**Trunk whitewashing cart for field trials**

**Who and why**
- A university group studies lime wash on street and plantation trees. Brushing by hand is slow, and the coat varies too much to compare.
- It needs a field robot: a cart that one person pushes up to a tree, which then sprays the trunk by itself.

**What it must do**
- Coat trunks up to 180 mm in diameter all round from one standing place, and up to 400 mm from two.
- Cover from the ground to at least 0.9 m, on trunks standing at 80 to 120° to the ground.
- Finish one place in 45 s, without touching sound bark.
- Stop by itself if it meets a branch stub, pushing with less than 75 N.

**Limits**
- Through a 700 mm door when folded; upright in a van with 1.7 m of headroom.
- Under 50 kg empty, for two people to lift.
- The handle bears a 300 N push.
- 24 V, 240 W at most, 4 h of field work on a charge.

**Must fit**
- The group's 20 L jerrycans: 270 x 230 x 435 mm, DIN 61 neck, holding 23 kg of slurry.

**Surroundings**
- Firm, mown or paved ground. Lime slurry on everything, and rinsing with a hose.
- A stop within reach of the handle and another at the controls. Releasing a stop must start nothing.

**Making and cost**
- Five a year, and the group will alter them between trials.
- Parts and outside work under €5,000 each.
- Built by a small machine shop with one technician, no money for moulds and no aluminium welding.

The designer's answer:

**Getting round a trunk that leans**

The trunk sets the layout. A fixed horseshoe of nozzles would need a mouth over 400 mm wide, and could put no nozzle behind the trunk. So I use two arms that open to let the trunk in and close behind it. Each has three legs of 228, 200 and 128 mm with two 45° bends. Shut, the pair forms a ring 400 mm wide between pipe centres. Six nozzles face inward, and the nearest mouths stand about 140 mm from the ring's centre, so a 180 mm trunk has about 50 mm of air. Fully open, the tips leave more than 800 mm.

The ring has to follow the trunk's lean. On a vertical mast it would also need a fore-and-aft slide: over a stroke of 870 mm at 30°, 870 x tan 30° = 500 mm. Tilting the whole mast needs one hinge. It leans 30° back and 10° forward, which matches trunks at 120° and 80°.

The van allows a one-piece mast. Two 12 mm hardened rods, 1,250 mm long and 100 mm apart, top out at about 1.46 m with their end plate. The ring travels from 166 to 1,036 mm above the ground.

**A lift that passes its own hinge**

The carriage must run past the cradle that holds the rods. I therefore hold the rods from behind, on four short supports, and use open ball bushings with wipers. The free rod ends bend a little. Carriage, boom, head and wet arms are an estimated 3.6 kg, centred about 190 mm ahead of the rods, which makes 6.7 N m. With the carriage at the top, 423 mm above the supports, the slope is 6,700 x 423 / (210,000 x 2,036) = 0.0066. That is a droop of 3 mm at the ring's centre, harmless in a 50 mm gap.

A ball screw could drive the lift, but over this stroke it puts a long, costly thread in lime spray. A 16 mm T5 belt costs little and rinses clean. It loops round a 20-tooth pulley between two deflectors, so one turn lifts 100 mm. At 60 mm/s a full stroke takes 14.5 s.

A closed-loop NEMA 23 stepper of 1.2 N m, with a power-off brake, drives the pulley through a 20:1 worm. It is far stronger than the lift needs, and that would hurt a branch. I limit its torque to 0.12 N m: 0.12 x 20 x 0.65 / 0.0159 = 98 N at the belt. The load with friction is an estimated 55 N, so a stub above the ring feels about 43 N. Going down the limit is 25 N, and with 35 N of weight a stub feels a steady 60 N at most.

**Tilting with the same motor**

The worst tilt load comes at 30° back with the carriage at the foot. Its 3.6 kg then hangs about 0.5 m ahead of the hinge, which is 18 N m. The same motor keeps about 0.9 N m at speed, and with its worm straight on the hinge would give 0.9 x 20 x 0.65 = 11.7 N m, too little. A toothed belt from 20 to 56 teeth raises that to 31 N m, and two axes share one set of spares.

The worm rides on a 14 mm countershaft below the hinge, with a folded bracket for its reaction. Four sealed 6001 bearings sit in turned housings that pass through 5 mm side plates from outside. The lower plates slide in the posts' slots: 15 mm up to loop the belt on, and 3 mm down under two jack screws to tighten it.

**One motor for two arms**

Two arm motors would mean more cable through the chain and arms that can disagree. Four equal gears in a row (left arm, motor, idler, right arm) make the arms mirror each other. They have 31 teeth of module 1.5. With the mast 30° back and the arms wide open, gravity asks about 2 x 0.5 kg x 9.81 x 0.5 x 0.245 m = 1.2 N m. The planetary gearmotor gives 3. A friction clutch in the pinion slips at 4 N m, so a knocked arm gives way. An angle sensor on the right arm's shaft, behind the clutch, keeps the arms' true place.

Grease would collect lime, so the gears run dry, and no two that mesh share a material: acetal, stainless, PA12, acetal. The arms are 20 mm PVC pipe that carries the slurry itself. This saves a separate hose to each nozzle, and a broken arm can be sawn and cemented again. Each is held by a pinch screw in a printed nylon root. The head hangs from a boom of 25 mm PVC with a brace at 30°.

**Keeping lime moving**

Six full-cone nozzles take 6 x 0.8 = 4.8 L/min at 3 bar. The diaphragm pump gives 6.8, and the other 2 L/min return through a bypass valve to a 3.5 mm jet that sweeps the can's floor. Lime that settles would clog the 1 mm orifices. A full can lasts about four minutes of spraying. The nozzles dip 15°, so the lower edge of each 120° cone points 75° down to reach the trunk's foot.

**Cart, power and stops**

The frame is 30 mm slotted aluminium profile with bought corner brackets: no welding, and the group can move things. Under a 300 N push the handle sees 300 x 360 / 4 = 27,000 N mm. Counting only the slot lips, the section modulus is about 1,240 mm³, so the stress is about 22 MPa. The deck is 3 mm sheet, 520 mm wide, with folded rims. The can stands at the rear between three angle chocks.

A 24 V, 20 Ah pack feeds everything through a 10 A breaker. As long as the mast doesn't tilt while the pump runs, the draw stays under 240 W. Two latching stop buttons, one behind the handle and one on the control box, open the contactor's circuit. The brakes then fall in and the valve shuts. A self-holding relay picks up only by Start.

One hose and four cables run to the carriage in a cable chain, and hang in slack loops across the tilt hinge. The connections on the shelf are booted or covered, and both boxes have foam gaskets and glands. The motors, the infrared rangefinder and the battery are bought to IP65. So is the battery's plug, as lime water across the poles of an open one could short the pack.

**Making five**

No piece justifies a mould. Most plates are laser-cut and then drilled in jigs, shafts and housings turned, bearing seats in the head milled, and pipes and profiles sawn. Boxes, saddles and arm roots are nylon powder prints, because their sockets and posts would take many set-ups to mill.

The deck gets its rails, castors, pump and drivers first; then the posts go up, and the shelf. The mast is built on the bench and slid into its right-hand housing. The tilt belt goes over the free left ends before the left housings close them, so changing it later means backing off the jacks and drawing those two. Boom, head and arms follow, then the can and the battery. For filling, the hoses and the probe's plug come off the can's cap.

**Check against the brief**

- Trunk size: met by geometry. A 180 mm trunk is covered all round, as mouths at most 88° apart each see 49° or more to either side; 400 mm needs the arms part open, from two sides: opened by 30°, they reach over half round it.
- Height: met on upright trunks, as long as the mouths stand at least 42 mm off the bark. At the lowest stop the mouths are 154 mm up and, from 50 mm away, the cones reach 50 x tan 75° = 187 mm down; at the top they are at 1.02 m.
- Leaning trunks: the tilt range is met from one side, the foot is missed. Leaning back lifts the ring, and at 30° about 0.4 m is left for the brush. The operator must also approach in the plane of the lean, as there is no sideways tilt. From a thick trunk's other side 120° becomes 60°, beyond the mast's range. Will the group brush the rest, or pay for a new mast and head that reach lower and lean further?
- 45 s: the moves take about 34 s at 60 mm/s; the time for measuring is to be tested.
- Bark clearance: met on a centred trunk; centring is to be tested.
- Stub: the steady force is met on paper; the first knock is to be tested. Stopping is missed at the arm tips. A pipe turns in its root at an estimated 2.6 N m, and the tip lies 0.27 m off the first leg's line, so about 10 N turns the arm before the lift notices. Each pipe must be locked in its root to hold up to the brief's 75 N, first knock included: 75 x 0.27 = 20 N m. A lock alone isn't enough: the tip also lies 0.32 m beyond the root's mouth, so 75 N bends the pipe there with 24 N m. That is 24,000 / 464 = 52 MPa, and PVC yields at about 50. A stronger pipe, and a root that bears it, have to be worked out. So has a stronger boom: at its flange 75 x 0.57 = 43 N m makes 43,000 / 978 = 44 MPa before the head's weight.
- Door: met, about 600 mm with the rear brake pedals swung sideways. Van: met, 1.46 m upright.
- Mass: met by estimate, 40 kg empty, with 10 kg left for the legs and the stronger arms and boom.
- Handle: the profile is met at 22 MPa, and at 150 x 755 / 1,240 = 91 MPa if the rear posts alone take the push, as 6063-T6 yields at about 170; the bracket joints are to be tested. With the front wheels blocked, the empty cart tips at about 110 N. That can throw whoever pushes. With the handle 0.93 m up, two wheeled legs beside the trunk must reach at least (300 - 110) x 0.93 / (40 x 9.81) = 0.45 m ahead of the front wheels; room for the arms has to be worked out. These legs, arms and a boom that bear a stub's 75 N, and any new mast and head are not in the model below yet, and its release waits for them.
- 24 V and 240 W: met at 24 x (4.2 + 3 + 1 + 0.2 + 0.4) = 211 W, as long as the mast doesn't tilt while the pump runs; the control program must bar that. Four hours: to be tested. It allows 480 / 4 = 120 W on average, and the pump at full power with the electronics takes 110.
- Jerrycan: met, with 2 mm of play at the chocks.
- Stops and restart: met by the circuit.
- Lime and rolling on mown ground: to be tested. Lime water also eats aluminium, bare or anodised, so all exposed aluminium, from the frame to the head's plates, needs a resistant coat or another metal in its place before release. Rinsing: to be tested, with the motors, the infrared rangefinder, the battery and its plug bought to IP65.
- Cost: not costed. Quotes have to show that it stays under €5,000. The belt lift, PVC arms, shared drives and bought brackets serve it.

Two more weak spots: at 10° forward and the lowest stop the arm motor clears level ground by only 11 mm, and the arms have no brake, only gearbox friction. The control program must end the stroke higher there, which the cones' reach allows. Whether friction holds the arms' 1.2 N m without power has to be measured; if it doesn't, they need a brake.

design.py (build123d, millimetres) builds the pieces and their assembly, and ends with product, the parts list, where each made piece names the folder of its shop programs. Its other words: bodies: what moves as one, the first standing still; joins: how the copies of a body hold; joints: a tree, each at 0 in the pose drawn; stops: copies that meet at the end of a range; loops: pins that close a linkage; couples: gears, screws, belts and cables; rolls: how it runs on the floor; cables: drawn only; order: each copy with the way it comes from, and how far; show: about six seconds of the product at work; along: threaded on before the wire is fixed; carries: the load of its use; yearly: how many are made in a year; spec: the ratings, loads, sizes and flows of such a product; drives: what moves each axis; tools: tool points with their payload. Part 1 of 4:

FILE: design.py
"""Tree trunk whitewashing robot: a pushed cart with a tilting belt lift and two geared spray arms."""
import functools
import itertools
import math
from collections import defaultdict, namedtuple

from build123d import *


# ---------------------------------------------------------------- sizes: cart
PROFILE, SLOT, SLOT_LIP, SLOT_ROOM, SLOT_DEPTH, CORE_BORE = 30, 8.2, 2.2, 16.5, 9, 6.8  # 3030 profile, slot 8
HALF = PROFILE / 2
SHEET, BEND_R = 3, 3
EDGE_BREAK = 0.3  # on cut edges that a hand meets: the deck's rims, the frame's open ends and the bearing housings
DECK_W, DECK_L, DECK_Z, DECK_RIM = 520, 780, 140, 22
RAIL_X, RAIL_Z = 195, DECK_Z + PROFILE
REAR_Y, FRONT_Y, PIVOT_POST_Y = 375, -205, -335
HANDLE_Z, SIDE_RAIL_Z, CROSSBAR_Z, PIVOT_POST_Z, SHELF_RAIL_Z = 940, 800, 765, 780, 415
INNER_X = RAIL_X - HALF
BASE_RAIL_L, CROSS_L, SHELF_ARM_L = 776, 2 * INNER_X, 190
REAR_POST_L, PIVOT_POST_L = HANDLE_Z - RAIL_Z, PIVOT_POST_Z - RAIL_Z
FRONT_POST_L, SIDE_RAIL_L = SIDE_RAIL_Z - PROFILE - RAIL_Z, REAR_Y - FRONT_Y
BRACKET_LEG, BRACKET_W, BRACKET_T, BRACKET_HOLE, BRACKET_TAB = 35, 28, 4, 20, (3, 7.8, 1.5)
WHEEL_D, WHEEL_W, WHEEL_HUB_D, CASTOR_TRAIL, CASTOR_T = 100, 32, 72, 32, 4
CASTOR_X, CASTOR_Y, CASTOR_HOLES, CASTOR_H = 185, (-335, 320), (80, 60), DECK_Z - SHEET
PEDAL_REACH = 112  # the rear castors' brake pedals stand out behind the deck
RAIL_SCREW_Y, CROSS_SCREW_X = (-255, -40, 220), 100
SIDE_T, SIDE_X = 5, INNER_X - 5
UPPER_PLATE_Z, LOWER_PLATE_Z, PLATE_EDGE = (630, PIVOT_POST_Z), (485, 595), 18  # the upper plates are set flush with the pivot posts' tops
JACK_L, JACK_T, JACK_Y, JACK_HOLES, JACK_OFFSET, JACK_SCREW_L = 40, 12, -245, 28, 5, 50  # the tilt belt's jacks, outside the side plates

# ---------------------------------------------------------------- sizes: tilt
TILT_Y, TILT_Z, COUNTER_Z, TILT_RANGE = -285, 705, 540, (-30, 10)  # for trunks that stand at 80 to 120 degrees
B6001, B6900, B688 = (12, 17.1, 28, 8), (10, 13.8, 22, 6), (8, 10.6, 16, 5)  # bore, inner ring, outside, width; rubber-sealed
HOUSING_D, HOUSING_L, HOUSING_BORE, HOUSING_FLANGE, HOUSING_PCD = 38, 47, 24, (60, 7), 49  # the flange, outside the side plate
HOUSING_X = INNER_X + HOUSING_FLANGE[1]
BEARING_X = HOUSING_X - HOUSING_L
SHAFT_D, TRUNNION_D, TRUNNION_FLANGE, TRUNNION_PCD, SPIGOT = 14, 16, (50, 6), 38, (12, 5)
KEY_W, KEY_L, KEY_SEAT = 5, 20, 3  # DIN 6885 A
FIT = 0.03  # taken off a shaft that slips into its bore
SEAT, SLIDE, END_FLOAT = 0.01, 0.02, 0.3  # a bearing's turning ring is pressed (k5, N7); its standing ring slides (H7, g6) and has end float
BELT_PITCH, TILT_TEETH, TILT_BELT_W, TILT_BELT_X = 5, (20, 56), 25, -122
TILT_SLACK, TILT_TAKE_UP = 15, 3  # the countershaft rises to let the belt over the flanges, and sinks to tension it
HTD_BACK, HTD_TOOTH, HTD_OFFSET = 1.7, 2, 0.57  # HTD 5M
WORM_RATIO, WORM_OFFSET, REDUCER_W, REDUCER_HUB_L, REDUCER_PCD, REDUCER_INPUT = 20, 30, 58, 63, 65, 55  # size 030
NEMA_SIDE, NEMA_HOLES, NEMA_PILOT, NEMA_SHAFT, NEMA_FLANGE, STEPPER_L = 57, 47.14, 38.1, 8, 5, 112  # NEMA 23
TILT_REDUCER_X = -51
TILT_SENSOR_D, TILT_SENSOR_L, TILT_SENSOR_GAP, MAGNET = 12, 50, 1.5, (6, 3)

# ---------------------------------------------------------------- sizes: mast and lift
ROD_D, ROD_X, ROD_Y, ROD_Z, ROD_L = 12, 50, -405, 200, 1250
PLATE_T, END_PLATE = 8, (130, 30)
SUPPORT_H, SUPPORT_W, SUPPORT_L, SUPPORT_FOOT, SUPPORT_NECK, SUPPORT_Z = 22, 30, 45, 4, 7, (700, 815)
SUPPORT_HOLES = (22, 30)
FACE_Y, FACE_T, FACE_Z = ROD_Y + SUPPORT_H, 5, (672, 840)
CHEEK_X, CHEEK_Y, CHEEK_TOP, CHEEK_SCREW_Z = 72, FACE_Y + FACE_T, 800, (684, 736, 788)
CRADLE_X = CHEEK_X + PLATE_T
TIE_D, TIE_AT = 12, (-262, 745)
DRIVE_Y, DRIVE_Z, LIFT_TEETH, LIFT_BELT_W = -325, 760, 20, 16
LIFT_REDUCER_X = REDUCER_W / 2 - CHEEK_X
T5_BACK, T5_TOOTH, T5_OFFSET = 1, 1.2, 0.42  # ISO 17396 T5
BUSH_H, BUSH_W, BUSH_L, BUSH_HOLES, BUSH_Z = 17, 40, 39, (28, 26), 50  # SBR12UU
ROLLER_R, ROLLER_RIM, ROLLER_W, ROLLER_TREAD = BUSH_H - T5_BACK - T5_TOOTH, 17, 21, 18
FORK_W, FORK_GAP, FORK_T, FORK_BASE, FORK_AXLE, FORK_END_X, FORK_FACE_X = 40, 24, 12, 12, 32, 7, 14
ROLLER_PIN_D, SPACER_D, SPACER_BORE, SPACER_L, TENSION_GAP = 5, 9.6, 5.1, FORK_GAP - 0.6, 10
LIFT_PULLEY_R = LIFT_TEETH * BELT_PITCH / (2 * math.pi) - T5_OFFSET
DEFLECTOR_Y, DEFLECTOR_DZ = CHEEK_Y + FORK_T / 2, round(LIFT_PULLEY_R + T5_BACK + ROLLER_R, 1)
FOOT_ROLLER_Z, TOP_ROLLER_Z = ROD_Z + FORK_AXLE, ROD_Z + ROD_L - TENSION_GAP - FORK_AXLE
CARRIAGE_W, CARRIAGE_H, CARRIAGE_T, CARRIAGE_Z, LIFT_RANGE = 156, 150, 6, 500, (-110, 760)
CARRIAGE_BACK = ROD_Y - BUSH_H
CARRIAGE_FRONT = CARRIAGE_BACK - CARRIAGE_T
CLAMP_W, CLAMP_T, CLAMP_SPAN, CLAMP_X, CLAMP_SCREW_Z, JAW_H = 36, 10, (39, 121), 13.5, (46, 66, 105), 30
CLAMP_TEETH, CLAMP_NOTCH, BELT_SQUEEZE = 16, 3, 0.1
BUFFER_D, BUFFER_L, SWITCH_GAP, SWITCH_REACH = 22, 16, 3, 20
COLLAR_T, COLLAR_TAIL, COLLAR_PINCH, COLLAR_SLIT = 10, 18, 10.5, 2
CHAIN_R, CHAIN_BEND, CHAIN_FLEX = 75, 20, 30  # the arch, each link's bend in it, and the most that a link bends
CHAIN_W, CHAIN_H, CHAIN_WALL, CHAIN_BAR, CHAIN_PLAY = 36, 20, 5.5, 12, 0.35  # the play is in degrees, back past straight
CHAIN_LINKS = (8, 9, 15)  # right leg, arch, left leg; the left leg hangs upright and lower, to keep the arch through the whole stroke
CHAIN_PITCH = 2 * CHAIN_R * math.sin(math.radians(CHAIN_BEND / 2))
CHAIN_FIX_X, CHAIN_ARCH_Z, CHAIN_FOOT, CHAIN_HOLES = 50, 840, 5, (26, 40)
CHAIN_START = (CHAIN_FIX_X, CHAIN_ARCH_Z - CHAIN_LINKS[0] * CHAIN_PITCH)
CHAIN_END = (CHAIN_FIX_X - 2 * CHAIN_R, CHAIN_ARCH_Z - CHAIN_LINKS[2] * CHAIN_PITCH)
CHAIN_Y, CHAIN_POST_L = CHEEK_Y + CHAIN_FOOT + CHAIN_W / 2, CHEEK_Y - CARRIAGE_BACK

# ---------------------------------------------------------------- sizes: boom, head and arms
GLUE = 0.1  # play of a cemented socket
BORED_PLAY, PRINTED_PLAY = 0.4, 0.5  # of made sockets over PVC pipe, which ISO 1452 allows 0.2 over size
BOOM_D, BOOM_WALL, BOOM_SOCKET, BOOM_ELBOW_SEAT, BOOM_ELBOW_DEPTH = 25, 2.8, 33, 13, 19
FLANGE_D, FLANGE_T, FLANGE_L, FLANGE_PCD, BOOM_PIN_AT = 64, 6, 32, 50, 13
HEAD_Y, HEAD_W, HEAD_D, HEAD_Z, HEAD_GAP = -575, 190, 50, 244, 47
HEAD_TOP = HEAD_Z + HEAD_GAP + PLATE_T
BRACE_ANGLE, BRACE_Y, BRACE_SEATS, BRACE_SOCKET = 30, -465, (24, 47), 20
BRACE_Z = CARRIAGE_Z - (BRACE_Y - HEAD_Y) / math.tan(math.radians(BRACE_ANGLE))
BRACE_L = round((BRACE_Y - HEAD_Y) / math.sin(math.radians(BRACE_ANGLE)) - sum(BRACE_SEATS))
BOOM_L = CARRIAGE_FRONT - FLANGE_T - HEAD_Y - BOOM_ELBOW_SEAT
DROP_L = CARRIAGE_Z - BOOM_ELBOW_SEAT - HEAD_TOP
SADDLE_FEET, SADDLE_FOOT_T, BOOM_SADDLE_L, HEAD_SADDLE_L = (36, 30), 6, 52, 66
MODULE, GEAR_TEETH, GEAR_W, GEAR_HUB, GEAR_L, GEAR_PIN_Z, BACKLASH = 1.5, 31, 10, 24, 17, 13.5, 0.15
GEAR_PITCH = MODULE * GEAR_TEETH
IDLER_BUSH_D, IDLER_BUSH_L, IDLER_BUSH_FLANGE = 10, 10, (15, 1)  # ISO 3547
IDLER_PLAY = 0.8  # end play, with room for the idler to grow when wet and warm
LIMITER_D, LIMITER_FLANGE, LIMITER_SEAT, LIMITER_THREAD, LIMITER_L = 30, 11, 21, 20, 31  # the pinion's slip clutch
PINION_HUB, PINION_L = 38, 16
PINION_X, PIVOT_X, GEAR_Z = GEAR_PITCH / 2, 1.5 * GEAR_PITCH, HEAD_Z + IDLER_BUSH_FLANGE[1]
POST_D, POST_Y, ARM_SHAFT_D, ROOT_D, ROOT_H, ROOT_L = 8, 19, 12, 28, 28, 46
ARM_Z, ARM_ANGLE, ARM_RANGE = GEAR_Z + GEAR_L + ROOT_H / 2, 35, (-2, 60)
PIPE_D, PIPE_WALL, FITTING_D, SOCKET_DEPTH, TEE_SEAT, ELBOW_SEAT, BRANCH_L = 20, 2, 28, 16, 11, 5, 30  # PVC pipe and sockets to ISO 727
PIPE_LENGTHS = {"Arm pipe": 56, "Long arm pipe": 84, "Short arm pipe": 34}
ROOT_PIPE_L, STOPPER_BORE, STOPPER_L = 56, 16.5, 30  # the stopper's seat is bored larger than any pipe's own bore
NOZZLE_DIP = 15  # the cones lean down, so that their lower edge paints the trunk's foot
G14, G14_PITCH, G14_L = 13.16, 1.337, 9  # pipe thread G1/4; its PTFE tape is left out
HOSE_D, BARB_D, BARB_L, ORIFICE = 14, 10.5, 20, 1
GEARMOTOR_D, GEARMOTOR_PCD, GEARMOTOR_PILOT, GEARMOTOR_SHAFT, GEARMOTOR_FLAT = 36, 28, 16, 8, 3  # the flat's distance from the axis
SONAR_X, INFRARED_X, INFRARED_HOLES, SENSOR_DROP, SENSOR_Y = 19, 52, 37, 24, -37
ANGLE_HOLES, SPLITTER_HOLES, INCLINOMETER_HOLES = 36, 38, 56
VALVE_AT, VALVE_SCREWS = (-26, -462, 448), [(12.5, 436), (12.5, 456)]

# ---------------------------------------------------------------- sizes: liquid and electrics
TANK_W, TANK_D, TANK_H, TANK_WALL, NECK_AT, NECK_D, NECK_Z = 270, 230, 435, 2, (80, -58), 60, 425  # the neck, DIN 61
TANK_Y = REAR_Y - HALF - TANK_D / 2
TANK_PANEL, TANK_PANEL_Z = (124, 250, 3), 235  # sunk into each side
CAP_PORTS, PICKUP_L = [(-9, -5), (14, -7), (3, 15)], 360  # suction, return, level probe
RETURN_D, RETURN_WALL, RETURN_L, RETURN_SOCKET = 12, 1.5, 415, 12
JET_D, JET_Z, JET_HEADING = 3.5, 17, 135  # the stirring jet sweeps the can's floor toward the far corner
CHOCK, CHOCK_L, CHOCK_PLAY, CHOCK_HOLES = 30, 120, 2, [(18, 20), (18, 100)]
PUMP_AT, PUMP_FEET, PUMP_AXIS = (-20, -125), [(x, y) for x in (-78, -14) for y in (-34, 34)], 38
MANIFOLD_AT, MANIFOLD, MANIFOLD_PORTS, MANIFOLD_SCREWS = (125, -118), (44, 120, 30), (-36, -10, 16, 44), [(-16, -49), (16, 30)]
DRIVER_X, DRIVER_Y, DRIVER_HOLES, DRIVER_PLUGS, DRIVER_PLATE, DRIVER_PLATE_Y = 62, 46, 112, (-32, 0, 32), (260, 136, 5), 20
BATTERY, BATTERY_Y, SHOE_FLOOR, SHOE_H, SHOE_PLAY, SHOE_EAR = (70, 120, 132), 80, 5, 70, 1.6, 75
SHOE_DRAIN_D, SHOE_DRAINS = 5, (65, 90)  # under the pack's rounded edges and beside the base rail
SHELF_T, WASHER_T = 6, 1.6
SHELF_Z = SHELF_RAIL_Z + SHELF_T
SHELF_SCREWS = [(s * RAIL_X, y) for s in (-1, 1) for y in (-165, -20)] + [(s * 130, FRONT_Y) for s in (-1, 1)]
TORQUE_SCREW_X = (0, 22)
SWITCHGEAR = {"Contactor": ((-170, -85), 76), "Circuit breaker": ((-128, -130), 84), "Terminal block": ((-70, -45), 84)}  # place, hole spacing
TERMINALS, COVER, COVER_WALL, COVER_EAVE = [-30 + 12 * k for k in range(6)], (98, 36, 25), 2, 6
BOX, BOX_AT, BOX_WALL, BOX_R, RIM_H, BOX_SCREWS = (160, 130, 64), (72, -92), 3, 8, 9, (100, 106)
LID_T, LID_SKIRT, GASKET_W, GASKET_T, LID_GAP, LID_POST, LID_STOP = 3, 10, 6, 3, 2, 13, 6  # the lids squeeze their foam by a third
BOARD, BOARD_HOLES, BOARD_Z = (130, 90, 1.6), (122, 82), 11
GLAND_X, GLAND_Y, GLAND_Z, GLAND_LEAD = (-52, -26, 0, 26, 52), (-24, 0, 24), 40, 44  # front and rear walls, right wall
PLUG_X, PLUG_Y, STOP_AT, STOP_PLUG_Y = 57, 32, (10, 32), 16
BUTTON_BOX, BUTTON_BOX_Z, BUTTON_Y, BUTTON_GLAND_Z = (44, 110, 44), 858, 22, 22  # behind the handle's right post
BUTTON_EAR, BUTTON_EAR_X, BUTTON_EAR_T = 68, 10, 5

# ---------------------------------------------------------------- standard sizes
PITCH = {3: 0.5, 4: 0.7, 5: 0.8, 6: 1, 8: 1.25}
CLEAR = {3: 3.4, 4: 4.5, 5: 5.5, 6: 6.6, 8: 9}
CAP_HEAD = {3: (5.5, 3, 2.5), 4: (7, 4, 3), 5: (8.5, 5, 4), 6: (10, 6, 5)}  # ISO 4762: across, high, key
BUTTON_HEAD = {3: (5.7, 1.65, 2), 4: (7.6, 2.2, 2.5), 5: (9.5, 2.75, 3), 6: (10.5, 3.3, 4)}  # ISO 7380
X, Y, Z = Vector(1, 0, 0), Vector(0, 1, 0), Vector(0, 0, 1)
ON_BASE = (Align.CENTER, Align.CENTER, Align.MIN)
CUT = Mode.SUBTRACT

# A hole made in a drill jig. kind: drill, ream or tap; depth: of its full size.
Drilled = namedtuple("Drilled", "kind d at along depth blind pitch", defaults=(False, None))


# ---------------------------------------------------------------- features
def polar(r, angle):
    return r * math.cos(math.radians(angle)), r * math.sin(math.radians(angle))


def bolt_circle(pcd, cx=0, cy=0):
    return [(cx + x, cy + y) for x, y in (polar(pcd / 2, 45 + 90 * k) for k in range(4))]


def grid(w, h, cx=0, cy=0):
    return [(cx + i * w / 2, cy + j * h / 2) for i in (-1, 1) for j in (-1, 1)]


def block(x0, x1, y0, y1, z0, z1, mode=Mode.ADD):
    with Locations(((x0 + x1) / 2, (y0 + y1) / 2, (z0 + z1) / 2)):
        Box(abs(x1 - x0), abs(y1 - y0), abs(z1 - z0), mode=mode)


def barrel(d, start, along, length, mode=Mode.ADD):
    with Locations(Plane(start, z_dir=along)):
        Cylinder(d / 2, length, align=ON_BASE, mode=mode)


def hexagon(across, start, along, length, mode=Mode.ADD):
    with BuildSketch(Plane(start, z_dir=along)) as outline:
        RegularPolygon(across / 2, 6, major_radius=False)
    extrude(outline.sketch, length, mode=mode)


def pad(w, d, r, z0, z1, centre=(0, 0), mode=Mode.ADD):
    with BuildSketch(Plane((*centre, z0))) as outline:
        RectangleRounded(w, d, r)
    extrude(outline.sketch, z1 - z0, mode=mode)


def turned(profile, start=(0, 0, 0), along=Z, mode=Mode.ADD):
    """Revolves a profile of (radius, height) about the line from start."""
    with BuildSketch(Plane(start, x_dir=Plane(start, z_dir=along).x_dir, z_dir=-Plane(start, z_dir=along).y_dir)) as outline:
        Polygon(*profile, align=None)
    revolve(outline.sketch, Axis(start, along), mode=mode)


def circles(points, d):
    with Locations(*points):
        Circle(d / 2, mode=CUT)


def core_size(hole):
    """Tap drill and its depth."""
    pitch = hole.pitch or PITCH[hole.d]
    return round((hole.d - pitch) * 20) / 20, hole.depth + 3 * pitch


def drill(holes):
    for hole in holes:
        if not hole.blind:
            barrel(hole.d, hole.at, hole.along, hole.depth, CUT)
            continue
        core, deep = core_size(hole) if hole.kind == "tap" else (hole.d, hole.depth)
        thread = [(hole.d / 2, hole.depth), (core / 2, hole.depth)] * (hole.kind == "tap")
        turned([(0, 0), (hole.d / 2, 0), *thread, (core / 2, deep), (0, deep + 0.3 * core)], hole.at, hole.along, CUT)


def through(kind, d, points, thickness, pitch=None):
    return [Drilled(kind, d, (x, y, thickness), -Z, thickness, False, pitch) for x, y in points]


def barb(start, along):
    """A hose barb for 10 mm hose."""
    r = BARB_D / 2
    teeth = [p for k in range(3) for p in ((r - 0.4, 5 + 5 * k), (r + 0.4, 5 + 5 * k))]
    turned([(0, 0), (r - 0.4, 0), *teeth, (r - 0.6, BARB_L), (0, BARB_L)], start, along)


def keyseat(d, z):
    with BuildSketch(Plane((d / 2 - KEY_SEAT, 0, z), x_dir=Z, z_dir=X)) as outline:
        SlotOverall(KEY_L + 0.2, KEY_W)
    extrude(outline.sketch, KEY_W, mode=CUT)


def keyed_bore(d, z0, z1):
    barrel(d, (0, 0, z0), Z, z1 - z0, CUT)
    block(0, d / 2 + 2.3, -KEY_W / 2, KEY_W / 2, z0, z1, CUT)


def thread(male, d, start, end, pitch=None):
    return {"male": male, "d": d, "pitch": pitch or PITCH[d], "from": list(start), "to": list(end)}


# ---------------------------------------------------------------- fasteners and bearings
# Screws in tapped metal, set screws too, go in with medium threadlocker; spring pins are drawn as fitted, solid
def make_cap_screw(d, length):
    across, high, key = CAP_HEAD[d]
    with BuildPart() as screw:
        turned([(0, -length), (0.4 * d, -length), (d / 2, 0.12 * d - length), (d / 2, 0), (across / 2, 0), (across / 2, 0.9 * high), (0.45 * across, high), (0, high)])
        hexagon(key, (0, 0, high), -Z, 0.55 * high, CUT)
    return screw.part


def make_button_screw(d, length):
    across, high, key = BUTTON_HEAD[d]
    with BuildPart() as screw:
        turned([(0, -length), (0.4 * d, -length), (d / 2, 0.12 * d - length), (d / 2, 0), (across / 2, 0), (across / 2, 0.15 * high), (0.44 * across, 0.45 * high), (0.62 * key, high), (0, high)])
        hexagon(key, (0, 0, high), -Z, 0.6 * high, CUT)
    return screw.part


def make_tapping_screw():
    with BuildPart() as screw:
        turned([(0, -9.5), (0.3, -9.5), (1.45, -7.2), (1.45, 0), (2.75, 0), (2.75, 1.4), (1.8, 2.4), (0, 2.4)])
    return screw.part


def make_hex_bolt(d, length, across, high):
    with BuildPart() as bolt:
        hexagon(across, (0, 0, 0), Z, high)
        barrel(d, (0, 0, 0), -Z, length)
    return bolt.part


def make_nut(d, across, high, collar=0):
    with BuildPart() as nut:
        hexagon(across, (0, 0, 0), Z, high)
        if collar:
            turned([(0, high), (0.47 * across, high), (0.4 * across, high + collar), (0, high + collar)])
        barrel(d, (0, 0, 0), Z, high + collar, CUT)
    return nut.part


def make_set_screw():
    with BuildPart() as screw:
        turned([(0, -6), (1.55, -6), (2, -5.5), (2, 0), (0, 0)])
        hexagon(2, (0, 0, 0), -Z, 2.3, CUT)
    return screw.part


def make_pin(d, length):
    with BuildPart() as pin:
        Cylinder(d / 2, length, align=ON_BASE)
        chamfer(pin.edges().filter_by(GeomType.CIRCLE), 0.1 * d)
    return pin.part


def make_ring(bore, outside, width):
    with BuildPart() as ring:
        turned([(bore / 2, 0), (outside / 2, 0), (outside / 2, width), (bore / 2, width)])
    return ring.part


def make_inner_ring(size):
    return make_ring(size[0], size[1], size[3])


def make_outer_ring(size):
    return make_ring(size[1] + 0.2, size[2], size[3])


def make_key():
    with BuildPart() as key:
        with BuildSketch(Plane((0, 0, 0), x_dir=Z, z_dir=X)):
            SlotOverall(KEY_L, KEY_W)
        extrude(amount=KEY_W)
    return key.part


def make_slot_nut():
    """z = 0 is the profile's face, x runs along the slot. Its sprung ball presses on the slot's floor, so it stays where it is put."""
    with BuildPart() as nut:
        with BuildSketch(Plane.YZ.offset(-11)):
            side = [(3.9, -0.7), (3.9, -SLOT_LIP), (7.8, -SLOT_LIP), (7.8, -5), (6, -6.8)]
            Polygon(*side, *[(-y, z) for y, z in reversed(side)], align=None)
        extrude(amount=18)
        with Locations((-7.5, 0, 2.5 - SLOT_DEPTH)):
            Sphere(2.5)
        barrel(6, (0, 0, 0), -Z, 7, CUT)
    return nut.part


# ---------------------------------------------------------------- cart
def profile_outline():
    """Corners of the 3030 section, anticlockwise."""
    lip, floor = HALF - SLOT_LIP, HALF - SLOT_DEPTH
    half = [(floor, 4.4), (lip - 3, SLOT_ROOM / 2), (lip, SLOT_ROOM / 2), (lip, SLOT / 2), (HALF, SLOT / 2), (HALF, HALF - 1.5), (HALF - 0.44, HALF - 0.44)]
    side = [(x, -y) for x, y in reversed(half[:-1])] + half
    return [p for turn in (1, 1j, -1, -1j) for p in (((complex(*q) * turn).real, (complex(*q) * turn).imag) for q in side)]


def make_profile(length, open_ends):
    with BuildPart() as member:
        with BuildSketch():
            Polygon(*profile_outline(), align=None)
            Circle(CORE_BORE / 2, mode=CUT)
        extrude(amount=length)
        if open_ends:  # the router breaks the outer edges; corners, slots and bore are broken by hand, with a scraper
            chamfer(member.faces().filter_by(Axis.Z).edges(), EDGE_BREAK)
    return member.part


def make_corner_bracket():
    """Its legs run along x and z from the corner; their tabs locate it in the slots."""
    long, wide, high = BRACKET_TAB
    with BuildPart() as bracket:
        with BuildSketch(Plane.XZ):
            Polygon((0, 0), (BRACKET_LEG, 0), (BRACKET_LEG, BRACKET_T + 1), (BRACKET_T + 1, BRACKET_LEG), (0, BRACKET_LEG), align=None)
        extrude(amount=BRACKET_W / 2, both=True)
        block(BRACKET_T, BRACKET_LEG, 2.5 - BRACKET_W / 2, BRACKET_W / 2 - 2.5, BRACKET_T, BRACKET_LEG, CUT)
        for start in (long, BRACKET_LEG - long):
            block(start, start + long, -wide / 2, wide / 2, -high, 0)
            block(-high, 0, -wide / 2, wide / 2, start, start + long)
        barrel(CLEAR[6], (BRACKET_HOLE, 0, 0), Z, BRACKET_T, CUT)
        barrel(CLEAR[6], (0, 0, BRACKET_HOLE), X, BRACKET_T, CUT)
    return bracket.part


def place(origin, z=Z, x=None):
    return Plane(origin, x_dir=x, z_dir=z).location


def point(at, *p):
    return (at * Location(p)).position


def way(at, direction):
    return point(at, *direction) - at.position


TANK_FRONT = TANK_Y - TANK_D / 2
CHOCKS = [
    place((TANK_W / 2 + CHOCK_PLAY, TANK_Y + 20, DECK_Z), -Y, X),
    place((-TANK_W / 2 - CHOCK_PLAY, TANK_Y + 20 - CHOCK_L, DECK_Z), Y, -X),
    place((CHOCK_L / 2, TANK_FRONT - CHOCK_PLAY, DECK_Z), -X, -Y),
]
CASTOR_BOLTS = [p for s in (-1, 1) for y in CASTOR_Y for p in grid(*CASTOR_HOLES, s * CASTOR_X, y)]
RAIL_SCREWS = [(s * RAIL_X, y) for s in (-1, 1) for y in RAIL_SCREW_Y] + [(s * CROSS_SCREW_X, y) for s in (-1, 1) for y in (PIVOT_POST_Y, FRONT_Y)]
CHOCK_SCREWS = [tuple(point(at, u, 0, v))[:2] for at in CHOCKS for u, v in CHOCK_HOLES]
PUMP_SCREWS = [(PUMP_AT[0] + x, PUMP_AT[1] + y) for x, y in PUMP_FEET]
DRIVER_SCREWS = [(s * DRIVER_X + t * DRIVER_HOLES / 2, DRIVER_Y) for s in (-1, 1) for t in (-1, 1)]
MANIFOLD_FIXINGS = [(MANIFOLD_AT[0] + x, MANIFOLD_AT[1] + y) for x, y in MANIFOLD_SCREWS]
DECK_BOLTS = CHOCK_SCREWS + PUMP_SCREWS + DRIVER_SCREWS + MANIFOLD_FIXINGS
DECK_CORNER, RIM_R = 9, 4  # each rim ends this far from the corner, and is rounded there


def fold(start, outward, along, length, high):
    """A flange folded down from the edge of a sheet whose underside holds start."""
    outer = BEND_R + SHEET
    with BuildSketch(Plane(start, x_dir=outward, z_dir=outward.cross(Z))) as section:
        with Locations((0, -BEND_R)):
            Circle(outer)
            Circle(BEND_R, mode=CUT)
            Rectangle(outer, outer, align=(Align.MIN, Align.MIN), mode=Mode.INTERSECT)
        with Locations((BEND_R, -BEND_R)):
            Rectangle(SHEET, high - outer, align=(Align.MIN, Align.MAX))
    extrude(section.sketch, length, dir=along)


def make_deck():
    w, l = DECK_W / 2 - BEND_R - SHEET, DECK_L / 2 - BEND_R - SHEET
    rim_w, rim_l = DECK_W - 2 * DECK_CORNER, DECK_L - 2 * DECK_CORNER
    with BuildPart() as deck:
        with BuildSketch():
            Rectangle(2 * w, rim_l)
            Rectangle(rim_w, 2 * l)
            circles(CASTOR_BOLTS, CLEAR[8])
            circles(RAIL_SCREWS, CLEAR[6])
            circles(DECK_BOLTS, CLEAR[4])
        extrude(amount=SHEET)
        for s in (-1, 1):
            fold((s * w, -rim_l / 2, 0), s * X, Y, rim_l, DECK_RIM)
            fold((-rim_w / 2, s * l, 0), s * Y, X, rim_w, DECK_RIM)
        fillet([edge for edge in deck.edges().group_by(Axis.Z)[0] if edge.length < 2 * SHEET], RIM_R)
        # the router breaks the rims' long edges; their ends are broken by hand, with a scraper
        ends = [face for face in deck.faces() if abs(face.center().X) > rim_w / 2 - RIM_R and abs(face.center().Y) > rim_l / 2 - RIM_R]
        cut_faces = ShapeList(ends + deck.faces().group_by(Axis.Z)[0])
        chamfer([edge for edge in cut_faces.edges() if cut_faces.edges().count(edge) == 1], EDGE_BREAK)
    return deck.part


def castor_plate():
    pad(CASTOR_HOLES[0] + 20, CASTOR_HOLES[1] + 20, 8, -CASTOR_T, 0)
    for x, y in grid(*CASTOR_HOLES):
        barrel(CLEAR[8], (x, y, 0), -Z, CASTOR_T, CUT)


def castor_fork():
    """The fork trails toward +y from a crown under the plate."""
    axle, gap = WHEEL_D / 2 - CASTOR_H, WHEEL_W / 2 + 3
    barrel(62, (0, 0, -14), -Z, 8)
    with BuildSketch(Plane.YZ.offset(-gap - 3)) as side:
        Polygon((-21, -22), (21, -22), (CASTOR_TRAIL + 12, axle + 2), (CASTOR_TRAIL - 10, axle - 6), align=None)
        with Locations((CASTOR_TRAIL, axle)):
            Circle(13)
    extrude(side.sketch, 2 * gap + 6)
    block(-gap, gap, -60, 60, -22, -CASTOR_H, CUT)
    barrel(12, (-gap, CASTOR_TRAIL, axle), X, 2 * gap)
    for s in (-1, 1):
        hexagon(13, (s * (gap + 3), CASTOR_TRAIL, axle), s * X, 5)


def make_fixed_castor():
    with BuildPart() as castor:
        castor_plate()
        barrel(54, (0, 0, -CASTOR_T), -Z, 10)
        castor_fork()
    return castor.part


def make_swivel_plate():
    with BuildPart() as plate:
        castor_plate()
        turned([(0, -CASTOR_T), (27, -CASTOR_T), (27, -13.9), (8, -13.9), (8, -22.1), (13, -22.1), (13, -25), (0, -25)])
    return plate.part


def make_swivel_fork():
    with BuildPart() as fork:
        castor_fork()
        block(-15, 15, 18, PEDAL_REACH, -26, -21)  # the brake's pedal is drawn released, in one with the fork
        barrel(16.2, (0, 0, -14), -Z, 8, CUT)
    return fork.part


def make_wheel_hub():
    r, w = WHEEL_HUB_D / 2, WHEEL_W / 2
    half = [(6.05, w + 2.8), (13, w + 2.8), (15, 5), (r - 6, 5), (r - 4, w), (r, w)]
    with BuildPart() as hub:
        turned(half + [(x, -z) for x, z in reversed(half)])
    return hub.part


def make_tyre():
    with BuildPart() as tyre:
        Cylinder(WHEEL_D / 2, WHEEL_W)
        fillet(tyre.edges().filter_by(GeomType.CIRCLE), 7)
        Cylinder(WHEEL_HUB_D / 2, WHEEL_W, mode=CUT)
    return tyre.part


# ---------------------------------------------------------------- tilt axis
def side_plate_screws(span):
    return [(y, z) for y in (PIVOT_POST_Y, FRONT_Y) for z in (span[0] + PLATE_EDGE, span[1] - PLATE_EDGE)]


JACK_Z = {TILT_Z: UPPER_PLATE_Z[0] + JACK_T / 2, COUNTER_Z: LOWER_PLATE_Z[1] - JACK_T / 2}  # by the plate's axis
JACK_SCREWS = [(s * JACK_HOLES / 2, 0) for s in (-1, 1)]
SIDE_PLATE_HOLES = {axis_z: through("tap", 5, bolt_circle(HOUSING_PCD) + [(JACK_Y - TILT_Y + x, z - axis_z) for x, _ in JACK_SCREWS], SIDE_T) for axis_z, z in JACK_Z.items()}


def make_side_plate(span, axis_z):
    """Drawn about its bearing's axis."""
    with BuildPart() as plate:
        with BuildSketch():
            with Locations(((PIVOT_POST_Y + FRONT_Y) / 2 - TILT_Y, sum(span) / 2 - axis_z)):
                RectangleRounded(FRONT_Y - PIVOT_POST_Y + PROFILE, span[1] - span[0], 8)
            circles([(y - TILT_Y, z - axis_z) for y, z in side_plate_screws(span)], CLEAR[6])
            Circle((HOUSING_D + 0.2) / 2, mode=CUT)
        extrude(amount=SIDE_T)
        drill(SIDE_PLATE_HOLES[axis_z])
    return plate.part


def make_upper_side_plate():
    return make_side_plate(UPPER_PLATE_Z, TILT_Z)


def make_lower_side_plate():
    return make_side_plate(LOWER_PLATE_Z, COUNTER_Z)


JACK_DRILLED = [*through("drill", CLEAR[5], JACK_SCREWS, JACK_T), Drilled("tap", 6, (JACK_OFFSET, JACK_T / 2, JACK_T / 2), -Y, JACK_T)]


def make_jack_block():
    """The upper one carries the jack screw; the lower one, turned end for end, takes its tip."""
    with BuildPart() as jack:
        Box(JACK_L, JACK_T, JACK_T, align=ON_BASE)
        drill(JACK_DRILLED)
    return jack.part


HOUSING_HOLES = [Drilled("drill", CLEAR[5], (x, y, 0), Z, HOUSING_FLANGE[1]) for x, y in bolt_circle(HOUSING_PCD)]
HOUSING_OUTSIDE = [(HOUSING_D / 2 - 1, HOUSING_L), (HOUSING_D / 2, HOUSING_L - 1), (HOUSING_D / 2, HOUSING_FLANGE[1]), (HOUSING_FLANGE[0] / 2 - 0.5, HOUSING_FLANGE[1]), (HOUSING_FLANGE[0] / 2, HOUSING_FLANGE[1] - 0.5), (HOUSING_FLANGE[0] / 2, EDGE_BREAK), (HOUSING_FLANGE[0] / 2 - EDGE_BREAK, 0)]
HOUSING_SEAT_R, HOUSING_FLOOR = (B6001[2] + SLIDE) / 2, HOUSING_L - B6001[3] - END_FLOAT
HOUSING_INSIDE = [(HOUSING_SEAT_R + 0.5, HOUSING_L), (HOUSING_SEAT_R, HOUSING_L - 0.5), (HOUSING_SEAT_R, HOUSING_FLOOR), (HOUSING_BORE / 2, HOUSING_FLOOR), (HOUSING_BORE / 2, EDGE_BREAK), (HOUSING_BORE / 2 + EDGE_BREAK, 0)]


def make_bearing_housing():
    with BuildPart() as housing:
        turned(HOUSING_OUTSIDE + HOUSING_INSIDE[::-1])
        drill(HOUSING_HOLES)
    return housing.part


def make_sensor_cap():
    with BuildPart() as cap:
        with BuildSketch():
            Circle(HOUSING_FLANGE[0] / 2)
            circles(bolt_circle(HOUSING_PCD), CLEAR[5])
            circles([(0, 0)], TILT_SENSOR_D + 0.2)
        extrude(amount=SHEET)
    return cap.part


def make_tilt_sensor():
    with BuildPart() as sensor:
        barrel(TILT_SENSOR_D, (0, 0, 0), Z, TILT_SENSOR_L)
        barrel(6, (0, 0, TILT_SENSOR_L), Z, 6)
    return sensor.part


def journal(bearing, d, shoulder):
    """A shaft's end, from its tip back: chamfer, bearing seat, shoulder."""
    r, tip = (bearing[0] + SEAT) / 2, shoulder + bearing[3]
    return [(r - 0.5, tip), (r, tip - 0.5), (r, shoulder), (d / 2 - 0.3, shoulder), (d / 2, shoulder - 0.3)]


TRUNNION_SHANK = [*journal(B6001, TRUNNION_D - FIT, BEARING_X - CRADLE_X), ((TRUNNION_D - FIT) / 2, TRUNNION_FLANGE[1]), (TRUNNION_FLANGE[0] / 2 - 0.5, TRUNNION_FLANGE[1]), (TRUNNION_FLANGE[0] / 2, TRUNNION_FLANGE[1] - 0.5), (TRUNNION_FLANGE[0] / 2, 0)]
TRUNNION_SPIGOT = [(SPIGOT[0] / 2 - 0.5, -SPIGOT[1]), ((SPIGOT[0] - FIT) / 2, 0.5 - SPIGOT[1]), ((SPIGOT[0] - FIT) / 2, 0)]
TRUNNION_HOLES = through("drill", CLEAR[5], bolt_circle(TRUNNION_PCD), TRUNNION_FLANGE[1])
TRUNNION_KEYS = [-TILT_BELT_X - CRADLE_X]


def make_trunnion():
    with BuildPart() as trunnion:
        turned([(0, TRUNNION_SHANK[0][1]), *TRUNNION_SHANK, *TRUNNION_SPIGOT[::-1], (0, -SPIGOT[1])])
        barrel(MAGNET[0] + GLUE, (0, 0, TRUNNION_SHANK[0][1]), -Z, MAGNET[1], CUT)
        drill(TRUNNION_HOLES)
        keyseat(TRUNNION_D, TRUNNION_KEYS[0])
    return trunnion.part


COUNTER_END = journal(B6001, SHAFT_D - FIT, BEARING_X)
COUNTER_KEYS = [TILT_BELT_X + 2, TILT_REDUCER_X]


def make_countershaft():
    half = [(0, COUNTER_END[0][1]), *COUNTER_END]
    with BuildPart() as shaft:
        turned(half + [(r, -z) for r, z in reversed(half)])
        for z in COUNTER_KEYS:
            keyseat(SHAFT_D, z)
    return shaft.part


DRIVE_HEAD_X = LIFT_REDUCER_X - REDUCER_HUB_L / 2
DRIVE_SHAFT = [(SHAFT_D / 2 - 0.5, 20), ((SHAFT_D - FIT) / 2, 19.5), ((SHAFT_D - FIT) / 2, DRIVE_HEAD_X), (9, DRIVE_HEAD_X), (9, DRIVE_HEAD_X - 4)]
DRIVE_KEYS = [LIFT_REDUCER_X, 0]


def make_drive_shaft():
    with BuildPart() as shaft:
        turned([(0, DRIVE_SHAFT[0][1]), *DRIVE_SHAFT, (0, DRIVE_SHAFT[-1][1])])
        for z in DRIVE_KEYS:
            keyseat(SHAFT_D, z)
    return shaft.part


def htd_radius(teeth):
    return teeth * BELT_PITCH / (2 * math.pi) - HTD_OFFSET


def pulley_screw_z(belt_w):
    return belt_w / 2 + 7


def pulley_hub(bore, belt_w, back):
    barrel(bore + 12, (0, 0, -back), Z, back + pulley_screw_z(belt_w) + 4.5)
    keyed_bore(bore, -back - 3, pulley_screw_z(belt_w) + 4.5)
    barrel(4, (0, 0, pulley_screw_z(belt_w)), Y, bore / 2 + 6, CUT)


def make_tilt_pulley(teeth, bore):
    r, w = htd_radius(teeth), TILT_BELT_W / 2 + 1
    with BuildPart() as pulley:
        with BuildSketch():
            Circle(r)
            with PolarLocations(r - 0.6, teeth):
                Circle(1.6, mode=CUT)
        extrude(amount=w, both=True)
        for s in (-1, 1):
            barrel(2 * r + 5, (0, 0, s * w), s * Z, 1.5)
            if teeth > 30:
                turned([(bore / 2 + 6, 4), (r - 8, 4), (r - 7, w + 2), (bore / 2 + 6, w + 2)], along=s * Z, mode=CUT)
        pulley_hub(bore, TILT_BELT_W, w)
    return pulley.part


def make_lift_pulley():
    w = LIFT_BELT_W / 2 + 1
    with BuildPart() as pulley:
        with BuildSketch():
            Circle(LIFT_PULLEY_R)
            with PolarLocations(LIFT_PULLEY_R, LIFT_TEETH):
                Polygon((-1.9, -0.8), (0.2, -1.55), (0.2, 1.55), (-1.9, 0.8), align=None, mode=CUT)
        extrude(amount=w, both=True)
        for s in (-1, 1):
            barrel(2 * LIFT_PULLEY_R + 4, (0, 0, s * w), s * Z, 1.5)
        pulley_hub(SHAFT_D, LIFT_BELT_W, -LIFT_REDUCER_X - REDUCER_HUB_L / 2 - 0.2)
    return pulley.part


def make_belt(wheels, width, back, tooth, bare):
    """wheels, anticlockwise: centre, radius of the tooth roots (negative: the wheel lies outside the loop), how far the teeth lift the belt off it."""
    # the teeth are drawn on the free runs only
    runs = []
    for (a, ra, _), (b, rb, _) in zip(wheels, wheels[1:] + wheels[:1]):
        span = Vector(*b) - Vector(*a)
        ahead = span.normalized().rotate(Axis.Z, -math.degrees(math.asin((rb - ra) / span.length)))
        inward = Z.cross(ahead)
        runs.append((Vector(*a) - inward * ra, Vector(*b) - inward * rb, ahead, inward))
    outlines = []
    for inside in (False, True):
        edges = []
        for k, (start, end, ahead, inward) in enumerate(runs):
            (centre, r, lift), (after, _, onward, next_inward) = wheels[(k + 1) % len(runs)], runs[(k + 1) % len(runs)]
            line = [start - inward * back, end - inward * back]
            if inside:
                count = int(((end - start).length - 2 * bare) / BELT_PITCH)
                middles = [(start + end) / 2 + ahead * BELT_PITCH * (i - (count - 1) / 2) for i in range(count)]
                teeth = [m + ahead * u + inward * v for m in middles for u, v in ((-1.3, 0), (-0.85, tooth), (0.85, tooth), (1.3, 0))]
                line = [start + inward * wheels[k][2], *teeth, end + inward * lift]
            off = lift if inside else -back
            crown = (ahead - onward).normalized() * abs(r - off)
            edges += [Edge.make_line(p, q) for p, q in zip(line, line[1:])]
            edges.append(Edge.make_three_point_arc(line[-1], Vector(*centre) + crown, after + next_inward * off))
        outlines.append(Wire(edges))
    with BuildPart() as belt:
        extrude(Face(outlines[0], outlines[1:]), width / 2, both=True)
    return belt.part


def make_tilt_belt():
    wheels = [((0, COUNTER_Z - TILT_Z), htd_radius(TILT_TEETH[0]), 0), ((0, 0), htd_radius(TILT_TEETH[1]), 0)]
    return make_belt(wheels, TILT_BELT_W, HTD_BACK, HTD_TOOTH, 14)


def make_lift_belt():
    end, deflector = ROLLER_R + T5_TOOTH, -ROLLER_R - T5_BACK
    wheels = [
        ((ROD_Y, FOOT_ROLLER_Z), end, T5_TOOTH),
        ((DEFLECTOR_Y, DRIVE_Z - DEFLECTOR_DZ), deflector, 0),
        ((DRIVE_Y, DRIVE_Z), LIFT_PULLEY_R, 0),
        ((DEFLECTOR_Y, DRIVE_Z + DEFLECTOR_DZ), deflector, 0),
        ((ROD_Y, TOP_ROLLER_Z), end, T5_TOOTH),
    ]
    return make_belt(wheels, LIFT_BELT_W, T5_BACK, T5_TOOTH, 7)


# Worm reducer: the output runs along z, the worm along x, the motor stands on +x.
NEMA_SCREWS = grid(NEMA_HOLES, NEMA_HOLES)


def make_reducer_case():
    w = REDUCER_W / 2
    with BuildPart() as case:
        pad(80, 97, 6, 2 - w, w - 2, (0, 8.5))
        barrel(75, (0, 0, -w), Z, REDUCER_W)
        for z in (-16, -8, 0, 8, 16):
            block(-32, 32, 52, 58, z - 2, z + 2, CUT)
        barrel(42, (40, WORM_OFFSET, 0), X, 7)
        with BuildSketch(Plane((REDUCER_INPUT - 8, WORM_OFFSET, 0), x_dir=Y, z_dir=X)):
            RectangleRounded(NEMA_SIDE, NEMA_SIDE, 4)
            circles(NEMA_SCREWS, 5)
        extrude(amount=8)
        barrel(NEMA_PILOT + 0.1, (REDUCER_INPUT, WORM_OFFSET, 0), -X, 2, CUT)
        barrel(52, (0, 0, -10), Z, 20, CUT)
        barrel(25.1, (0, 0, -w), Z, REDUCER_W, CUT)
        barrel(15.1, (-40, WORM_OFFSET, 0), X, 95, CUT)
        barrel(20, (-20, WORM_OFFSET, 0), X, 40, CUT)
        barrel(32, (-40, WORM_OFFSET, 0), X, 4, CUT)
        for x, y in bolt_circle(REDUCER_PCD):
            for s in (-1, 1):
                barrel(6, (x, y, s * w), -s * Z, 11, CUT)
    return case.part


def make_reducer_cap():
    with BuildPart() as cap:
        barrel(32, (-40, WORM_OFFSET, 0), X, 4)
    return cap.part


def make_reducer_wheel():
    with BuildPart() as wheel:
        Cylinder(12.5, REDUCER_HUB_L)
        Cylinder(21.5, 19.8)
        keyed_bore(SHAFT_D, -REDUCER_HUB_L / 2, REDUCER_HUB_L / 2)
    return wheel.part


def make_reducer_worm():
    with BuildPart() as worm:
        turned([(0, -35.9), (7.5, -35.9), (7.5, -19.9), (8.3, -19.9), (8.3, 19.9), (7.5, 19.9), (7.5, 52), (0, 52)], (0, WORM_OFFSET, 0), X)
        barrel(NEMA_SHAFT, (32, WORM_OFFSET, 0), X, 20, CUT)
        block(32, 49, WORM_OFFSET + 3.5, WORM_OFFSET + 5, -3, 3)
    return worm.part


def make_stepper():
    """Motor, power-off brake and encoder; its face is z = 0, the shaft points to +z."""
    with BuildPart() as motor:
        with BuildSketch():
            RectangleRounded(NEMA_SIDE, NEMA_SIDE, 4)
            circles(NEMA_SCREWS, 5.2)
        extrude(amount=-NEMA_FLANGE)
        with BuildSketch(Plane.XY.offset(-NEMA_FLANGE)):
            Rectangle(NEMA_SIDE, NEMA_SIDE)
            with Locations(*grid(NEMA_SIDE, NEMA_SIDE)):
                RectangleRounded(22, 22, 5, mode=CUT)
        extrude(amount=-51)
        barrel(50, (0, 0, -56), -Z, 36)
        pad(44, 44, 8, -STEPPER_L, -92)
        barrel(12, (0, 0, -STEPPER_L), -Z, 8)
        barrel(NEMA_PILOT, (0, 0, 0), Z, 1.6)
        barrel(NEMA_SHAFT + 0.1, (0, 0, 2), -Z, 104, CUT)
        barrel(30.4, (0, 0, -12), -Z, 34, CUT)
        barrel(40, (0, 0, -70), -Z, 5, CUT)
    return motor.part


def make_stepper_rotor():
    with BuildPart() as rotor:
        barrel(NEMA_SHAFT, (0, 0, 21), -Z, 122)
        barrel(30, (0, 0, -12.1), -Z, 33.8)
        barrel(38, (0, 0, -71), -Z, 3)
        block(3.5, 5, -4, 4, 5, 21, CUT)
    return rotor.part


# Torque bracket: x runs rearward and y upward from the countershaft's axis, its foot is folded toward +z.
TORQUE_FOOT_Y, TORQUE_FOOT_L, TORQUE_SPAN = SHELF_Z - COUNTER_Z, 56, (FRONT_Y - TILT_Y - HALF, FRONT_Y - TILT_Y + HALF)
TORQUE_X = TILT_REDUCER_X + REDUCER_W / 2
TORQUE_BEND_Y = TORQUE_FOOT_Y + BEND_R + SHEET
TORQUE_WEB = [(TORQUE_SPAN[0], TORQUE_BEND_Y), (TORQUE_SPAN[1], TORQUE_BEND_Y), (TORQUE_SPAN[1], TORQUE_BEND_Y + 16), (34, 0), (14, 0),
              (14, -10), (8, -17), (-8, -17), (-14, -10), (-14, 0), (-34, 0), (-34, -36), (TORQUE_SPAN[0], TORQUE_BEND_Y + 16)]
TORQUE_WEB_HOLES = [p for p in bolt_circle(REDUCER_PCD) if p[1] < 0]


def upstand(x0, x1, y, side, high):
    """A flange folded up from the edge y of a sheet that lies on z = 0, toward side (+1 or -1) in y."""
    outer = BEND_R + SHEET
    with BuildSketch(Plane((x0, y, outer), x_dir=side * Y, z_dir=side * X)) as section:
        Circle(outer)
        Circle(BEND_R, mode=CUT)
        Rectangle(outer, outer, align=(Align.MIN, Align.MAX), mode=Mode.INTERSECT)
        with Locations((BEND_R, 0)):
            Rectangle(SHEET, high - outer, align=(Align.MIN, Align.MIN))
    extrude(section.sketch, x1 - x0, dir=X)


def take_up_slots():
    """They let the countershaft and its side plates slide along the posts."""
    with Locations(*[(x, y + (TILT_SLACK - TILT_TAKE_UP) / 2) for x, y in TORQUE_WEB_HOLES]):
        SlotCenterToCenter(TILT_SLACK + TILT_TAKE_UP, CLEAR[6], rotation=90, mode=CUT)


def make_torque_bracket():
    with BuildPart() as bracket:
        with BuildSketch():
            Polygon(*TORQUE_WEB, align=None)
            take_up_slots()
        extrude(amount=SHEET)
        upstand(*TORQUE_SPAN, TORQUE_BEND_Y, -1, TORQUE_FOOT_L)
        for x in TORQUE_SCREW_X:
            barrel(CLEAR[6], (FRONT_Y - TILT_Y, TORQUE_FOOT_Y, x - TORQUE_X), Y, SHEET, CUT)
    return bracket.part


# ---------------------------------------------------------------- mast
SUPPORT_SCREWS = [p for s in (-1, 1) for z in SUPPORT_Z for p in grid(*SUPPORT_HOLES, s * ROD_X, z)]
ROD_SCREWS = [(s * ROD_X, z + t * SUPPORT_HOLES[1] / 2) for s in (-1, 1) for z in SUPPORT_Z for t in (-1, 1)]
CHEEK_SCREWS = [(s * (CHEEK_X + PLATE_T / 2), z) for s in (-1, 1) for z in CHEEK_SCREW_Z]
DEFLECTOR_SCREWS = grid(2 * FORK_FACE_X, 2 * (DEFLECTOR_DZ + FORK_AXLE - FORK_BASE / 2), 0, DRIVE_Z)
CHAIN_SCREWS = [(CHAIN_FIX_X, CHAIN_START[1] - below) for below in CHAIN_HOLES]

FACE_HOLES = through("tap", 4, SUPPORT_SCREWS + CHAIN_SCREWS, FACE_T)


def make_face_plate():
    with BuildPart() as plate:
        with BuildSketch() as outline:
            with Locations((0, sum(FACE_Z) / 2)):
                Rectangle(2 * CRADLE_X + 4, FACE_Z[1] - FACE_Z[0] + 8)
            with Locations((CHAIN_FIX_X, FACE_Z[0])):
                Rectangle(24, round(FACE_Z[0] - CHAIN_SCREWS[-1][1] + 10), align=(Align.CENTER, Align.MAX))
            fillet(outline.vertices(), 5)
            with Locations((0, DRIVE_Z)):
                RectangleRounded(FORK_GAP + 2, 2 * (DEFLECTOR_DZ + ROLLER_RIM) + 3, 3, mode=CUT)
            circles(ROD_SCREWS + CHEEK_SCREWS + DEFLECTOR_SCREWS, CLEAR[4])
        extrude(amount=FACE_T)
        drill(FACE_HOLES)
    return plate.part


SPLITTER_ON_CHEEK = [(-358, 724 + s * SPLITTER_HOLES / 2) for s in (-1, 1)]
INCLINOMETER_SCREWS = [(DRIVE_Y, DRIVE_Z + s * INCLINOMETER_HOLES / 2) for s in (-1, 1)]
CHEEK_HOLES = [
    *through("ream", SPIGOT[0], [(TILT_Y, TILT_Z)], PLATE_T),
    *through("tap", 5, bolt_circle(TRUNNION_PCD, TILT_Y, TILT_Z), PLATE_T),
    *through("tap", 4, INCLINOMETER_SCREWS + SPLITTER_ON_CHEEK, PLATE_T),
    *[Drilled("tap", 4, (CHEEK_Y, z, PLATE_T / 2), X, 9, True) for z in CHEEK_SCREW_Z],
]


def make_cheek():
    with BuildPart() as cheek:
        with BuildSketch() as outline:
            Polygon((CHEEK_Y, FACE_Z[0]), (TILT_Y + 35, FACE_Z[0]), (TILT_Y + 35, DRIVE_Z), (TILT_Y - 5, CHEEK_TOP), (CHEEK_Y, CHEEK_TOP), align=None)
            fillet([v for v in outline.vertices() if v.X > CHEEK_Y + 1], 25)
            circles([(DRIVE_Y, DRIVE_Z)], 28)
            circles([*bolt_circle(REDUCER_PCD, DRIVE_Y, DRIVE_Z), TIE_AT], CLEAR[6])
        extrude(amount=PLATE_T)
        drill(CHEEK_HOLES)
    return cheek.part


def end_taps(d, length, depth):
    return [Drilled("tap", d, (0, 0, 0), Z, depth, True), Drilled("tap", d, (0, 0, length), -Z, depth, True)]


def make_post(d, length, holes):
    with BuildPart() as post:
        Cylinder(d / 2, length, align=ON_BASE)
        chamfer(post.edges().filter_by(GeomType.CIRCLE), 0.4)
        drill(holes)
    return post.part


TIE_HOLES, POST_HOLES, CHAIN_POST_HOLES = end_taps(6, 2 * CHEEK_X, 14), end_taps(4, HEAD_GAP, 12), end_taps(4, CHAIN_POST_L, 12)


def make_tie_bar():
    return make_post(TIE_D, 2 * CHEEK_X, TIE_HOLES)


def make_spacer_post():
    return make_post(POST_D, HEAD_GAP, POST_HOLES)


def make_chain_post():
    return make_post(POST_D, CHAIN_POST_L, CHAIN_POST_HOLES)


def support_outline():
    """SBR12 support section, standing on y = 0: the rod lies in a vee of 140 degrees."""
    apex = SUPPORT_H - ROD_D / 2 / math.cos(math.radians(20))
    half = [(SUPPORT_W / 2, 0), (SUPPORT_W / 2, SUPPORT_FOOT), (5, SUPPORT_FOOT), (SUPPORT_NECK / 2, SUPPORT_FOOT + 3), (SUPPORT_NECK / 2, apex + SUPPORT_NECK / 2 * math.tan(math.radians(20)))]
    return half + [(0, apex)] + [(-x, y) for x, y in reversed(half)]


SUPPORT_DRILLED = [Drilled("drill", CLEAR[4], (x, 0, z), Y, SUPPORT_FOOT) for x, z in grid(*SUPPORT_HOLES)]
SUPPORT_DRILLED += [Drilled("drill", 4.2, (0, 0, s * SUPPORT_HOLES[1] / 2), Y, SUPPORT_H) for s in (-1, 1)]


def make_rod_support():
    with BuildPart() as support:
        with BuildSketch():
            Polygon(*support_outline(), align=None)
        extrude(amount=SUPPORT_L / 2, both=True)
        drill(SUPPORT_DRILLED)
    return support.part


ROD_TAPS = sorted({z - ROD_Z for _, z in ROD_SCREWS})


def make_guide_rod():
    with BuildPart() as rod:
        Cylinder(ROD_D / 2, ROD_L, align=ON_BASE)
        chamfer(rod.edges().filter_by(GeomType.CIRCLE), 0.5)
        drill(end_taps(6, ROD_L, 15))
        for z in ROD_TAPS:
            barrel(4, (0, ROD_D / 2, z), -Y, 10, CUT)
    return rod.part


END_PLATE_HOLES = through("drill", CLEAR[6], [(s * ROD_X, 0) for s in (-1, 1)], PLATE_T) + through("drill", CLEAR[5], [(s * FORK_END_X, 0) for s in (-1, 1)], PLATE_T)


def make_end_plate():
    with BuildPart() as plate:
        with BuildSketch():
            RectangleRounded(*END_PLATE, 8)
        extrude(amount=PLATE_T)
        drill(END_PLATE_HOLES)
    return plate.part


FORK_HOLES = [
    Drilled("ream", ROLLER_PIN_D, (-FORK_W / 2, FORK_AXLE, FORK_T / 2), X, FORK_W),
    *[Drilled("tap", 5, (s * FORK_END_X, 0, FORK_T / 2), Y, FORK_BASE) for s in (-1, 1)],
    *through("tap", 4, [(s * FORK_FACE_X, FORK_BASE / 2) for s in (-1, 1)], FORK_T),
]


def make_roller_fork():
    with BuildPart() as fork:
        with BuildSketch() as outline:
            Rectangle(FORK_W, FORK_AXLE + 8, align=(Align.CENTER, Align.MIN))
            with Locations((0, FORK_BASE)):
                RectangleRounded(FORK_GAP, FORK_W, 1, align=(Align.CENTER, Align.MIN), mode=CUT)
            chamfer(outline.vertices().group_by(Axis.Y)[-1], 1)
        extrude(amount=FORK_T)
        drill(FORK_HOLES)
    return fork.part


ROLLER_SEAT_R, ROLLER_FLOOR, ROLLER_BORE = (B688[2] - SEAT) / 2, ROLLER_W / 2 - B688[3], 14
ROLLER_INSIDE = [(ROLLER_SEAT_R + 0.3, ROLLER_W / 2), (ROLLER_SEAT_R, ROLLER_W / 2 - 0.3), (ROLLER_SEAT_R, ROLLER_FLOOR), (ROLLER_BORE / 2, ROLLER_FLOOR)]


def make_belt_roller():
    half = [(ROLLER_R, ROLLER_TREAD / 2), (ROLLER_RIM, ROLLER_TREAD / 2), (ROLLER_RIM, ROLLER_W / 2), *ROLLER_INSIDE]
    with BuildPart() as roller:
        turned(half + [(r, -z) for r, z in reversed(half)])
    return roller.part


SPACER_R, SPACER_SHOULDER = (B688[0] - SLIDE) / 2, ROLLER_FLOOR - END_FLOAT / 2
SPACER_END = [(SPACER_R - 0.3, SPACER_L / 2), (SPACER_R, SPACER_L / 2 - 0.3), (SPACER_R, SPACER_SHOULDER), (SPACER_D / 2, SPACER_SHOULDER)]


def make_roller_spacer():
    """A sleeve through both bearings, captive between them; its ends keep the roller off the fork."""
    half = [(SPACER_BORE / 2, SPACER_L / 2), *SPACER_END]
    with BuildPart() as sleeve:
        turned(half + [(r, -z) for r, z in reversed(half)])
    return sleeve.part


COLLAR_HOLES = [
    *through("tap", 8, [(SWITCH_REACH, 0)], COLLAR_T, 1),
    Drilled("drill", CLEAR[5], (-COLLAR_PINCH, ROD_D, COLLAR_T / 2), -Y, ROD_D - COLLAR_SLIT / 2),
    Drilled("tap", 5, (-COLLAR_PINCH, -ROD_D, COLLAR_T / 2), Y, ROD_D - COLLAR_SLIT / 2),
]
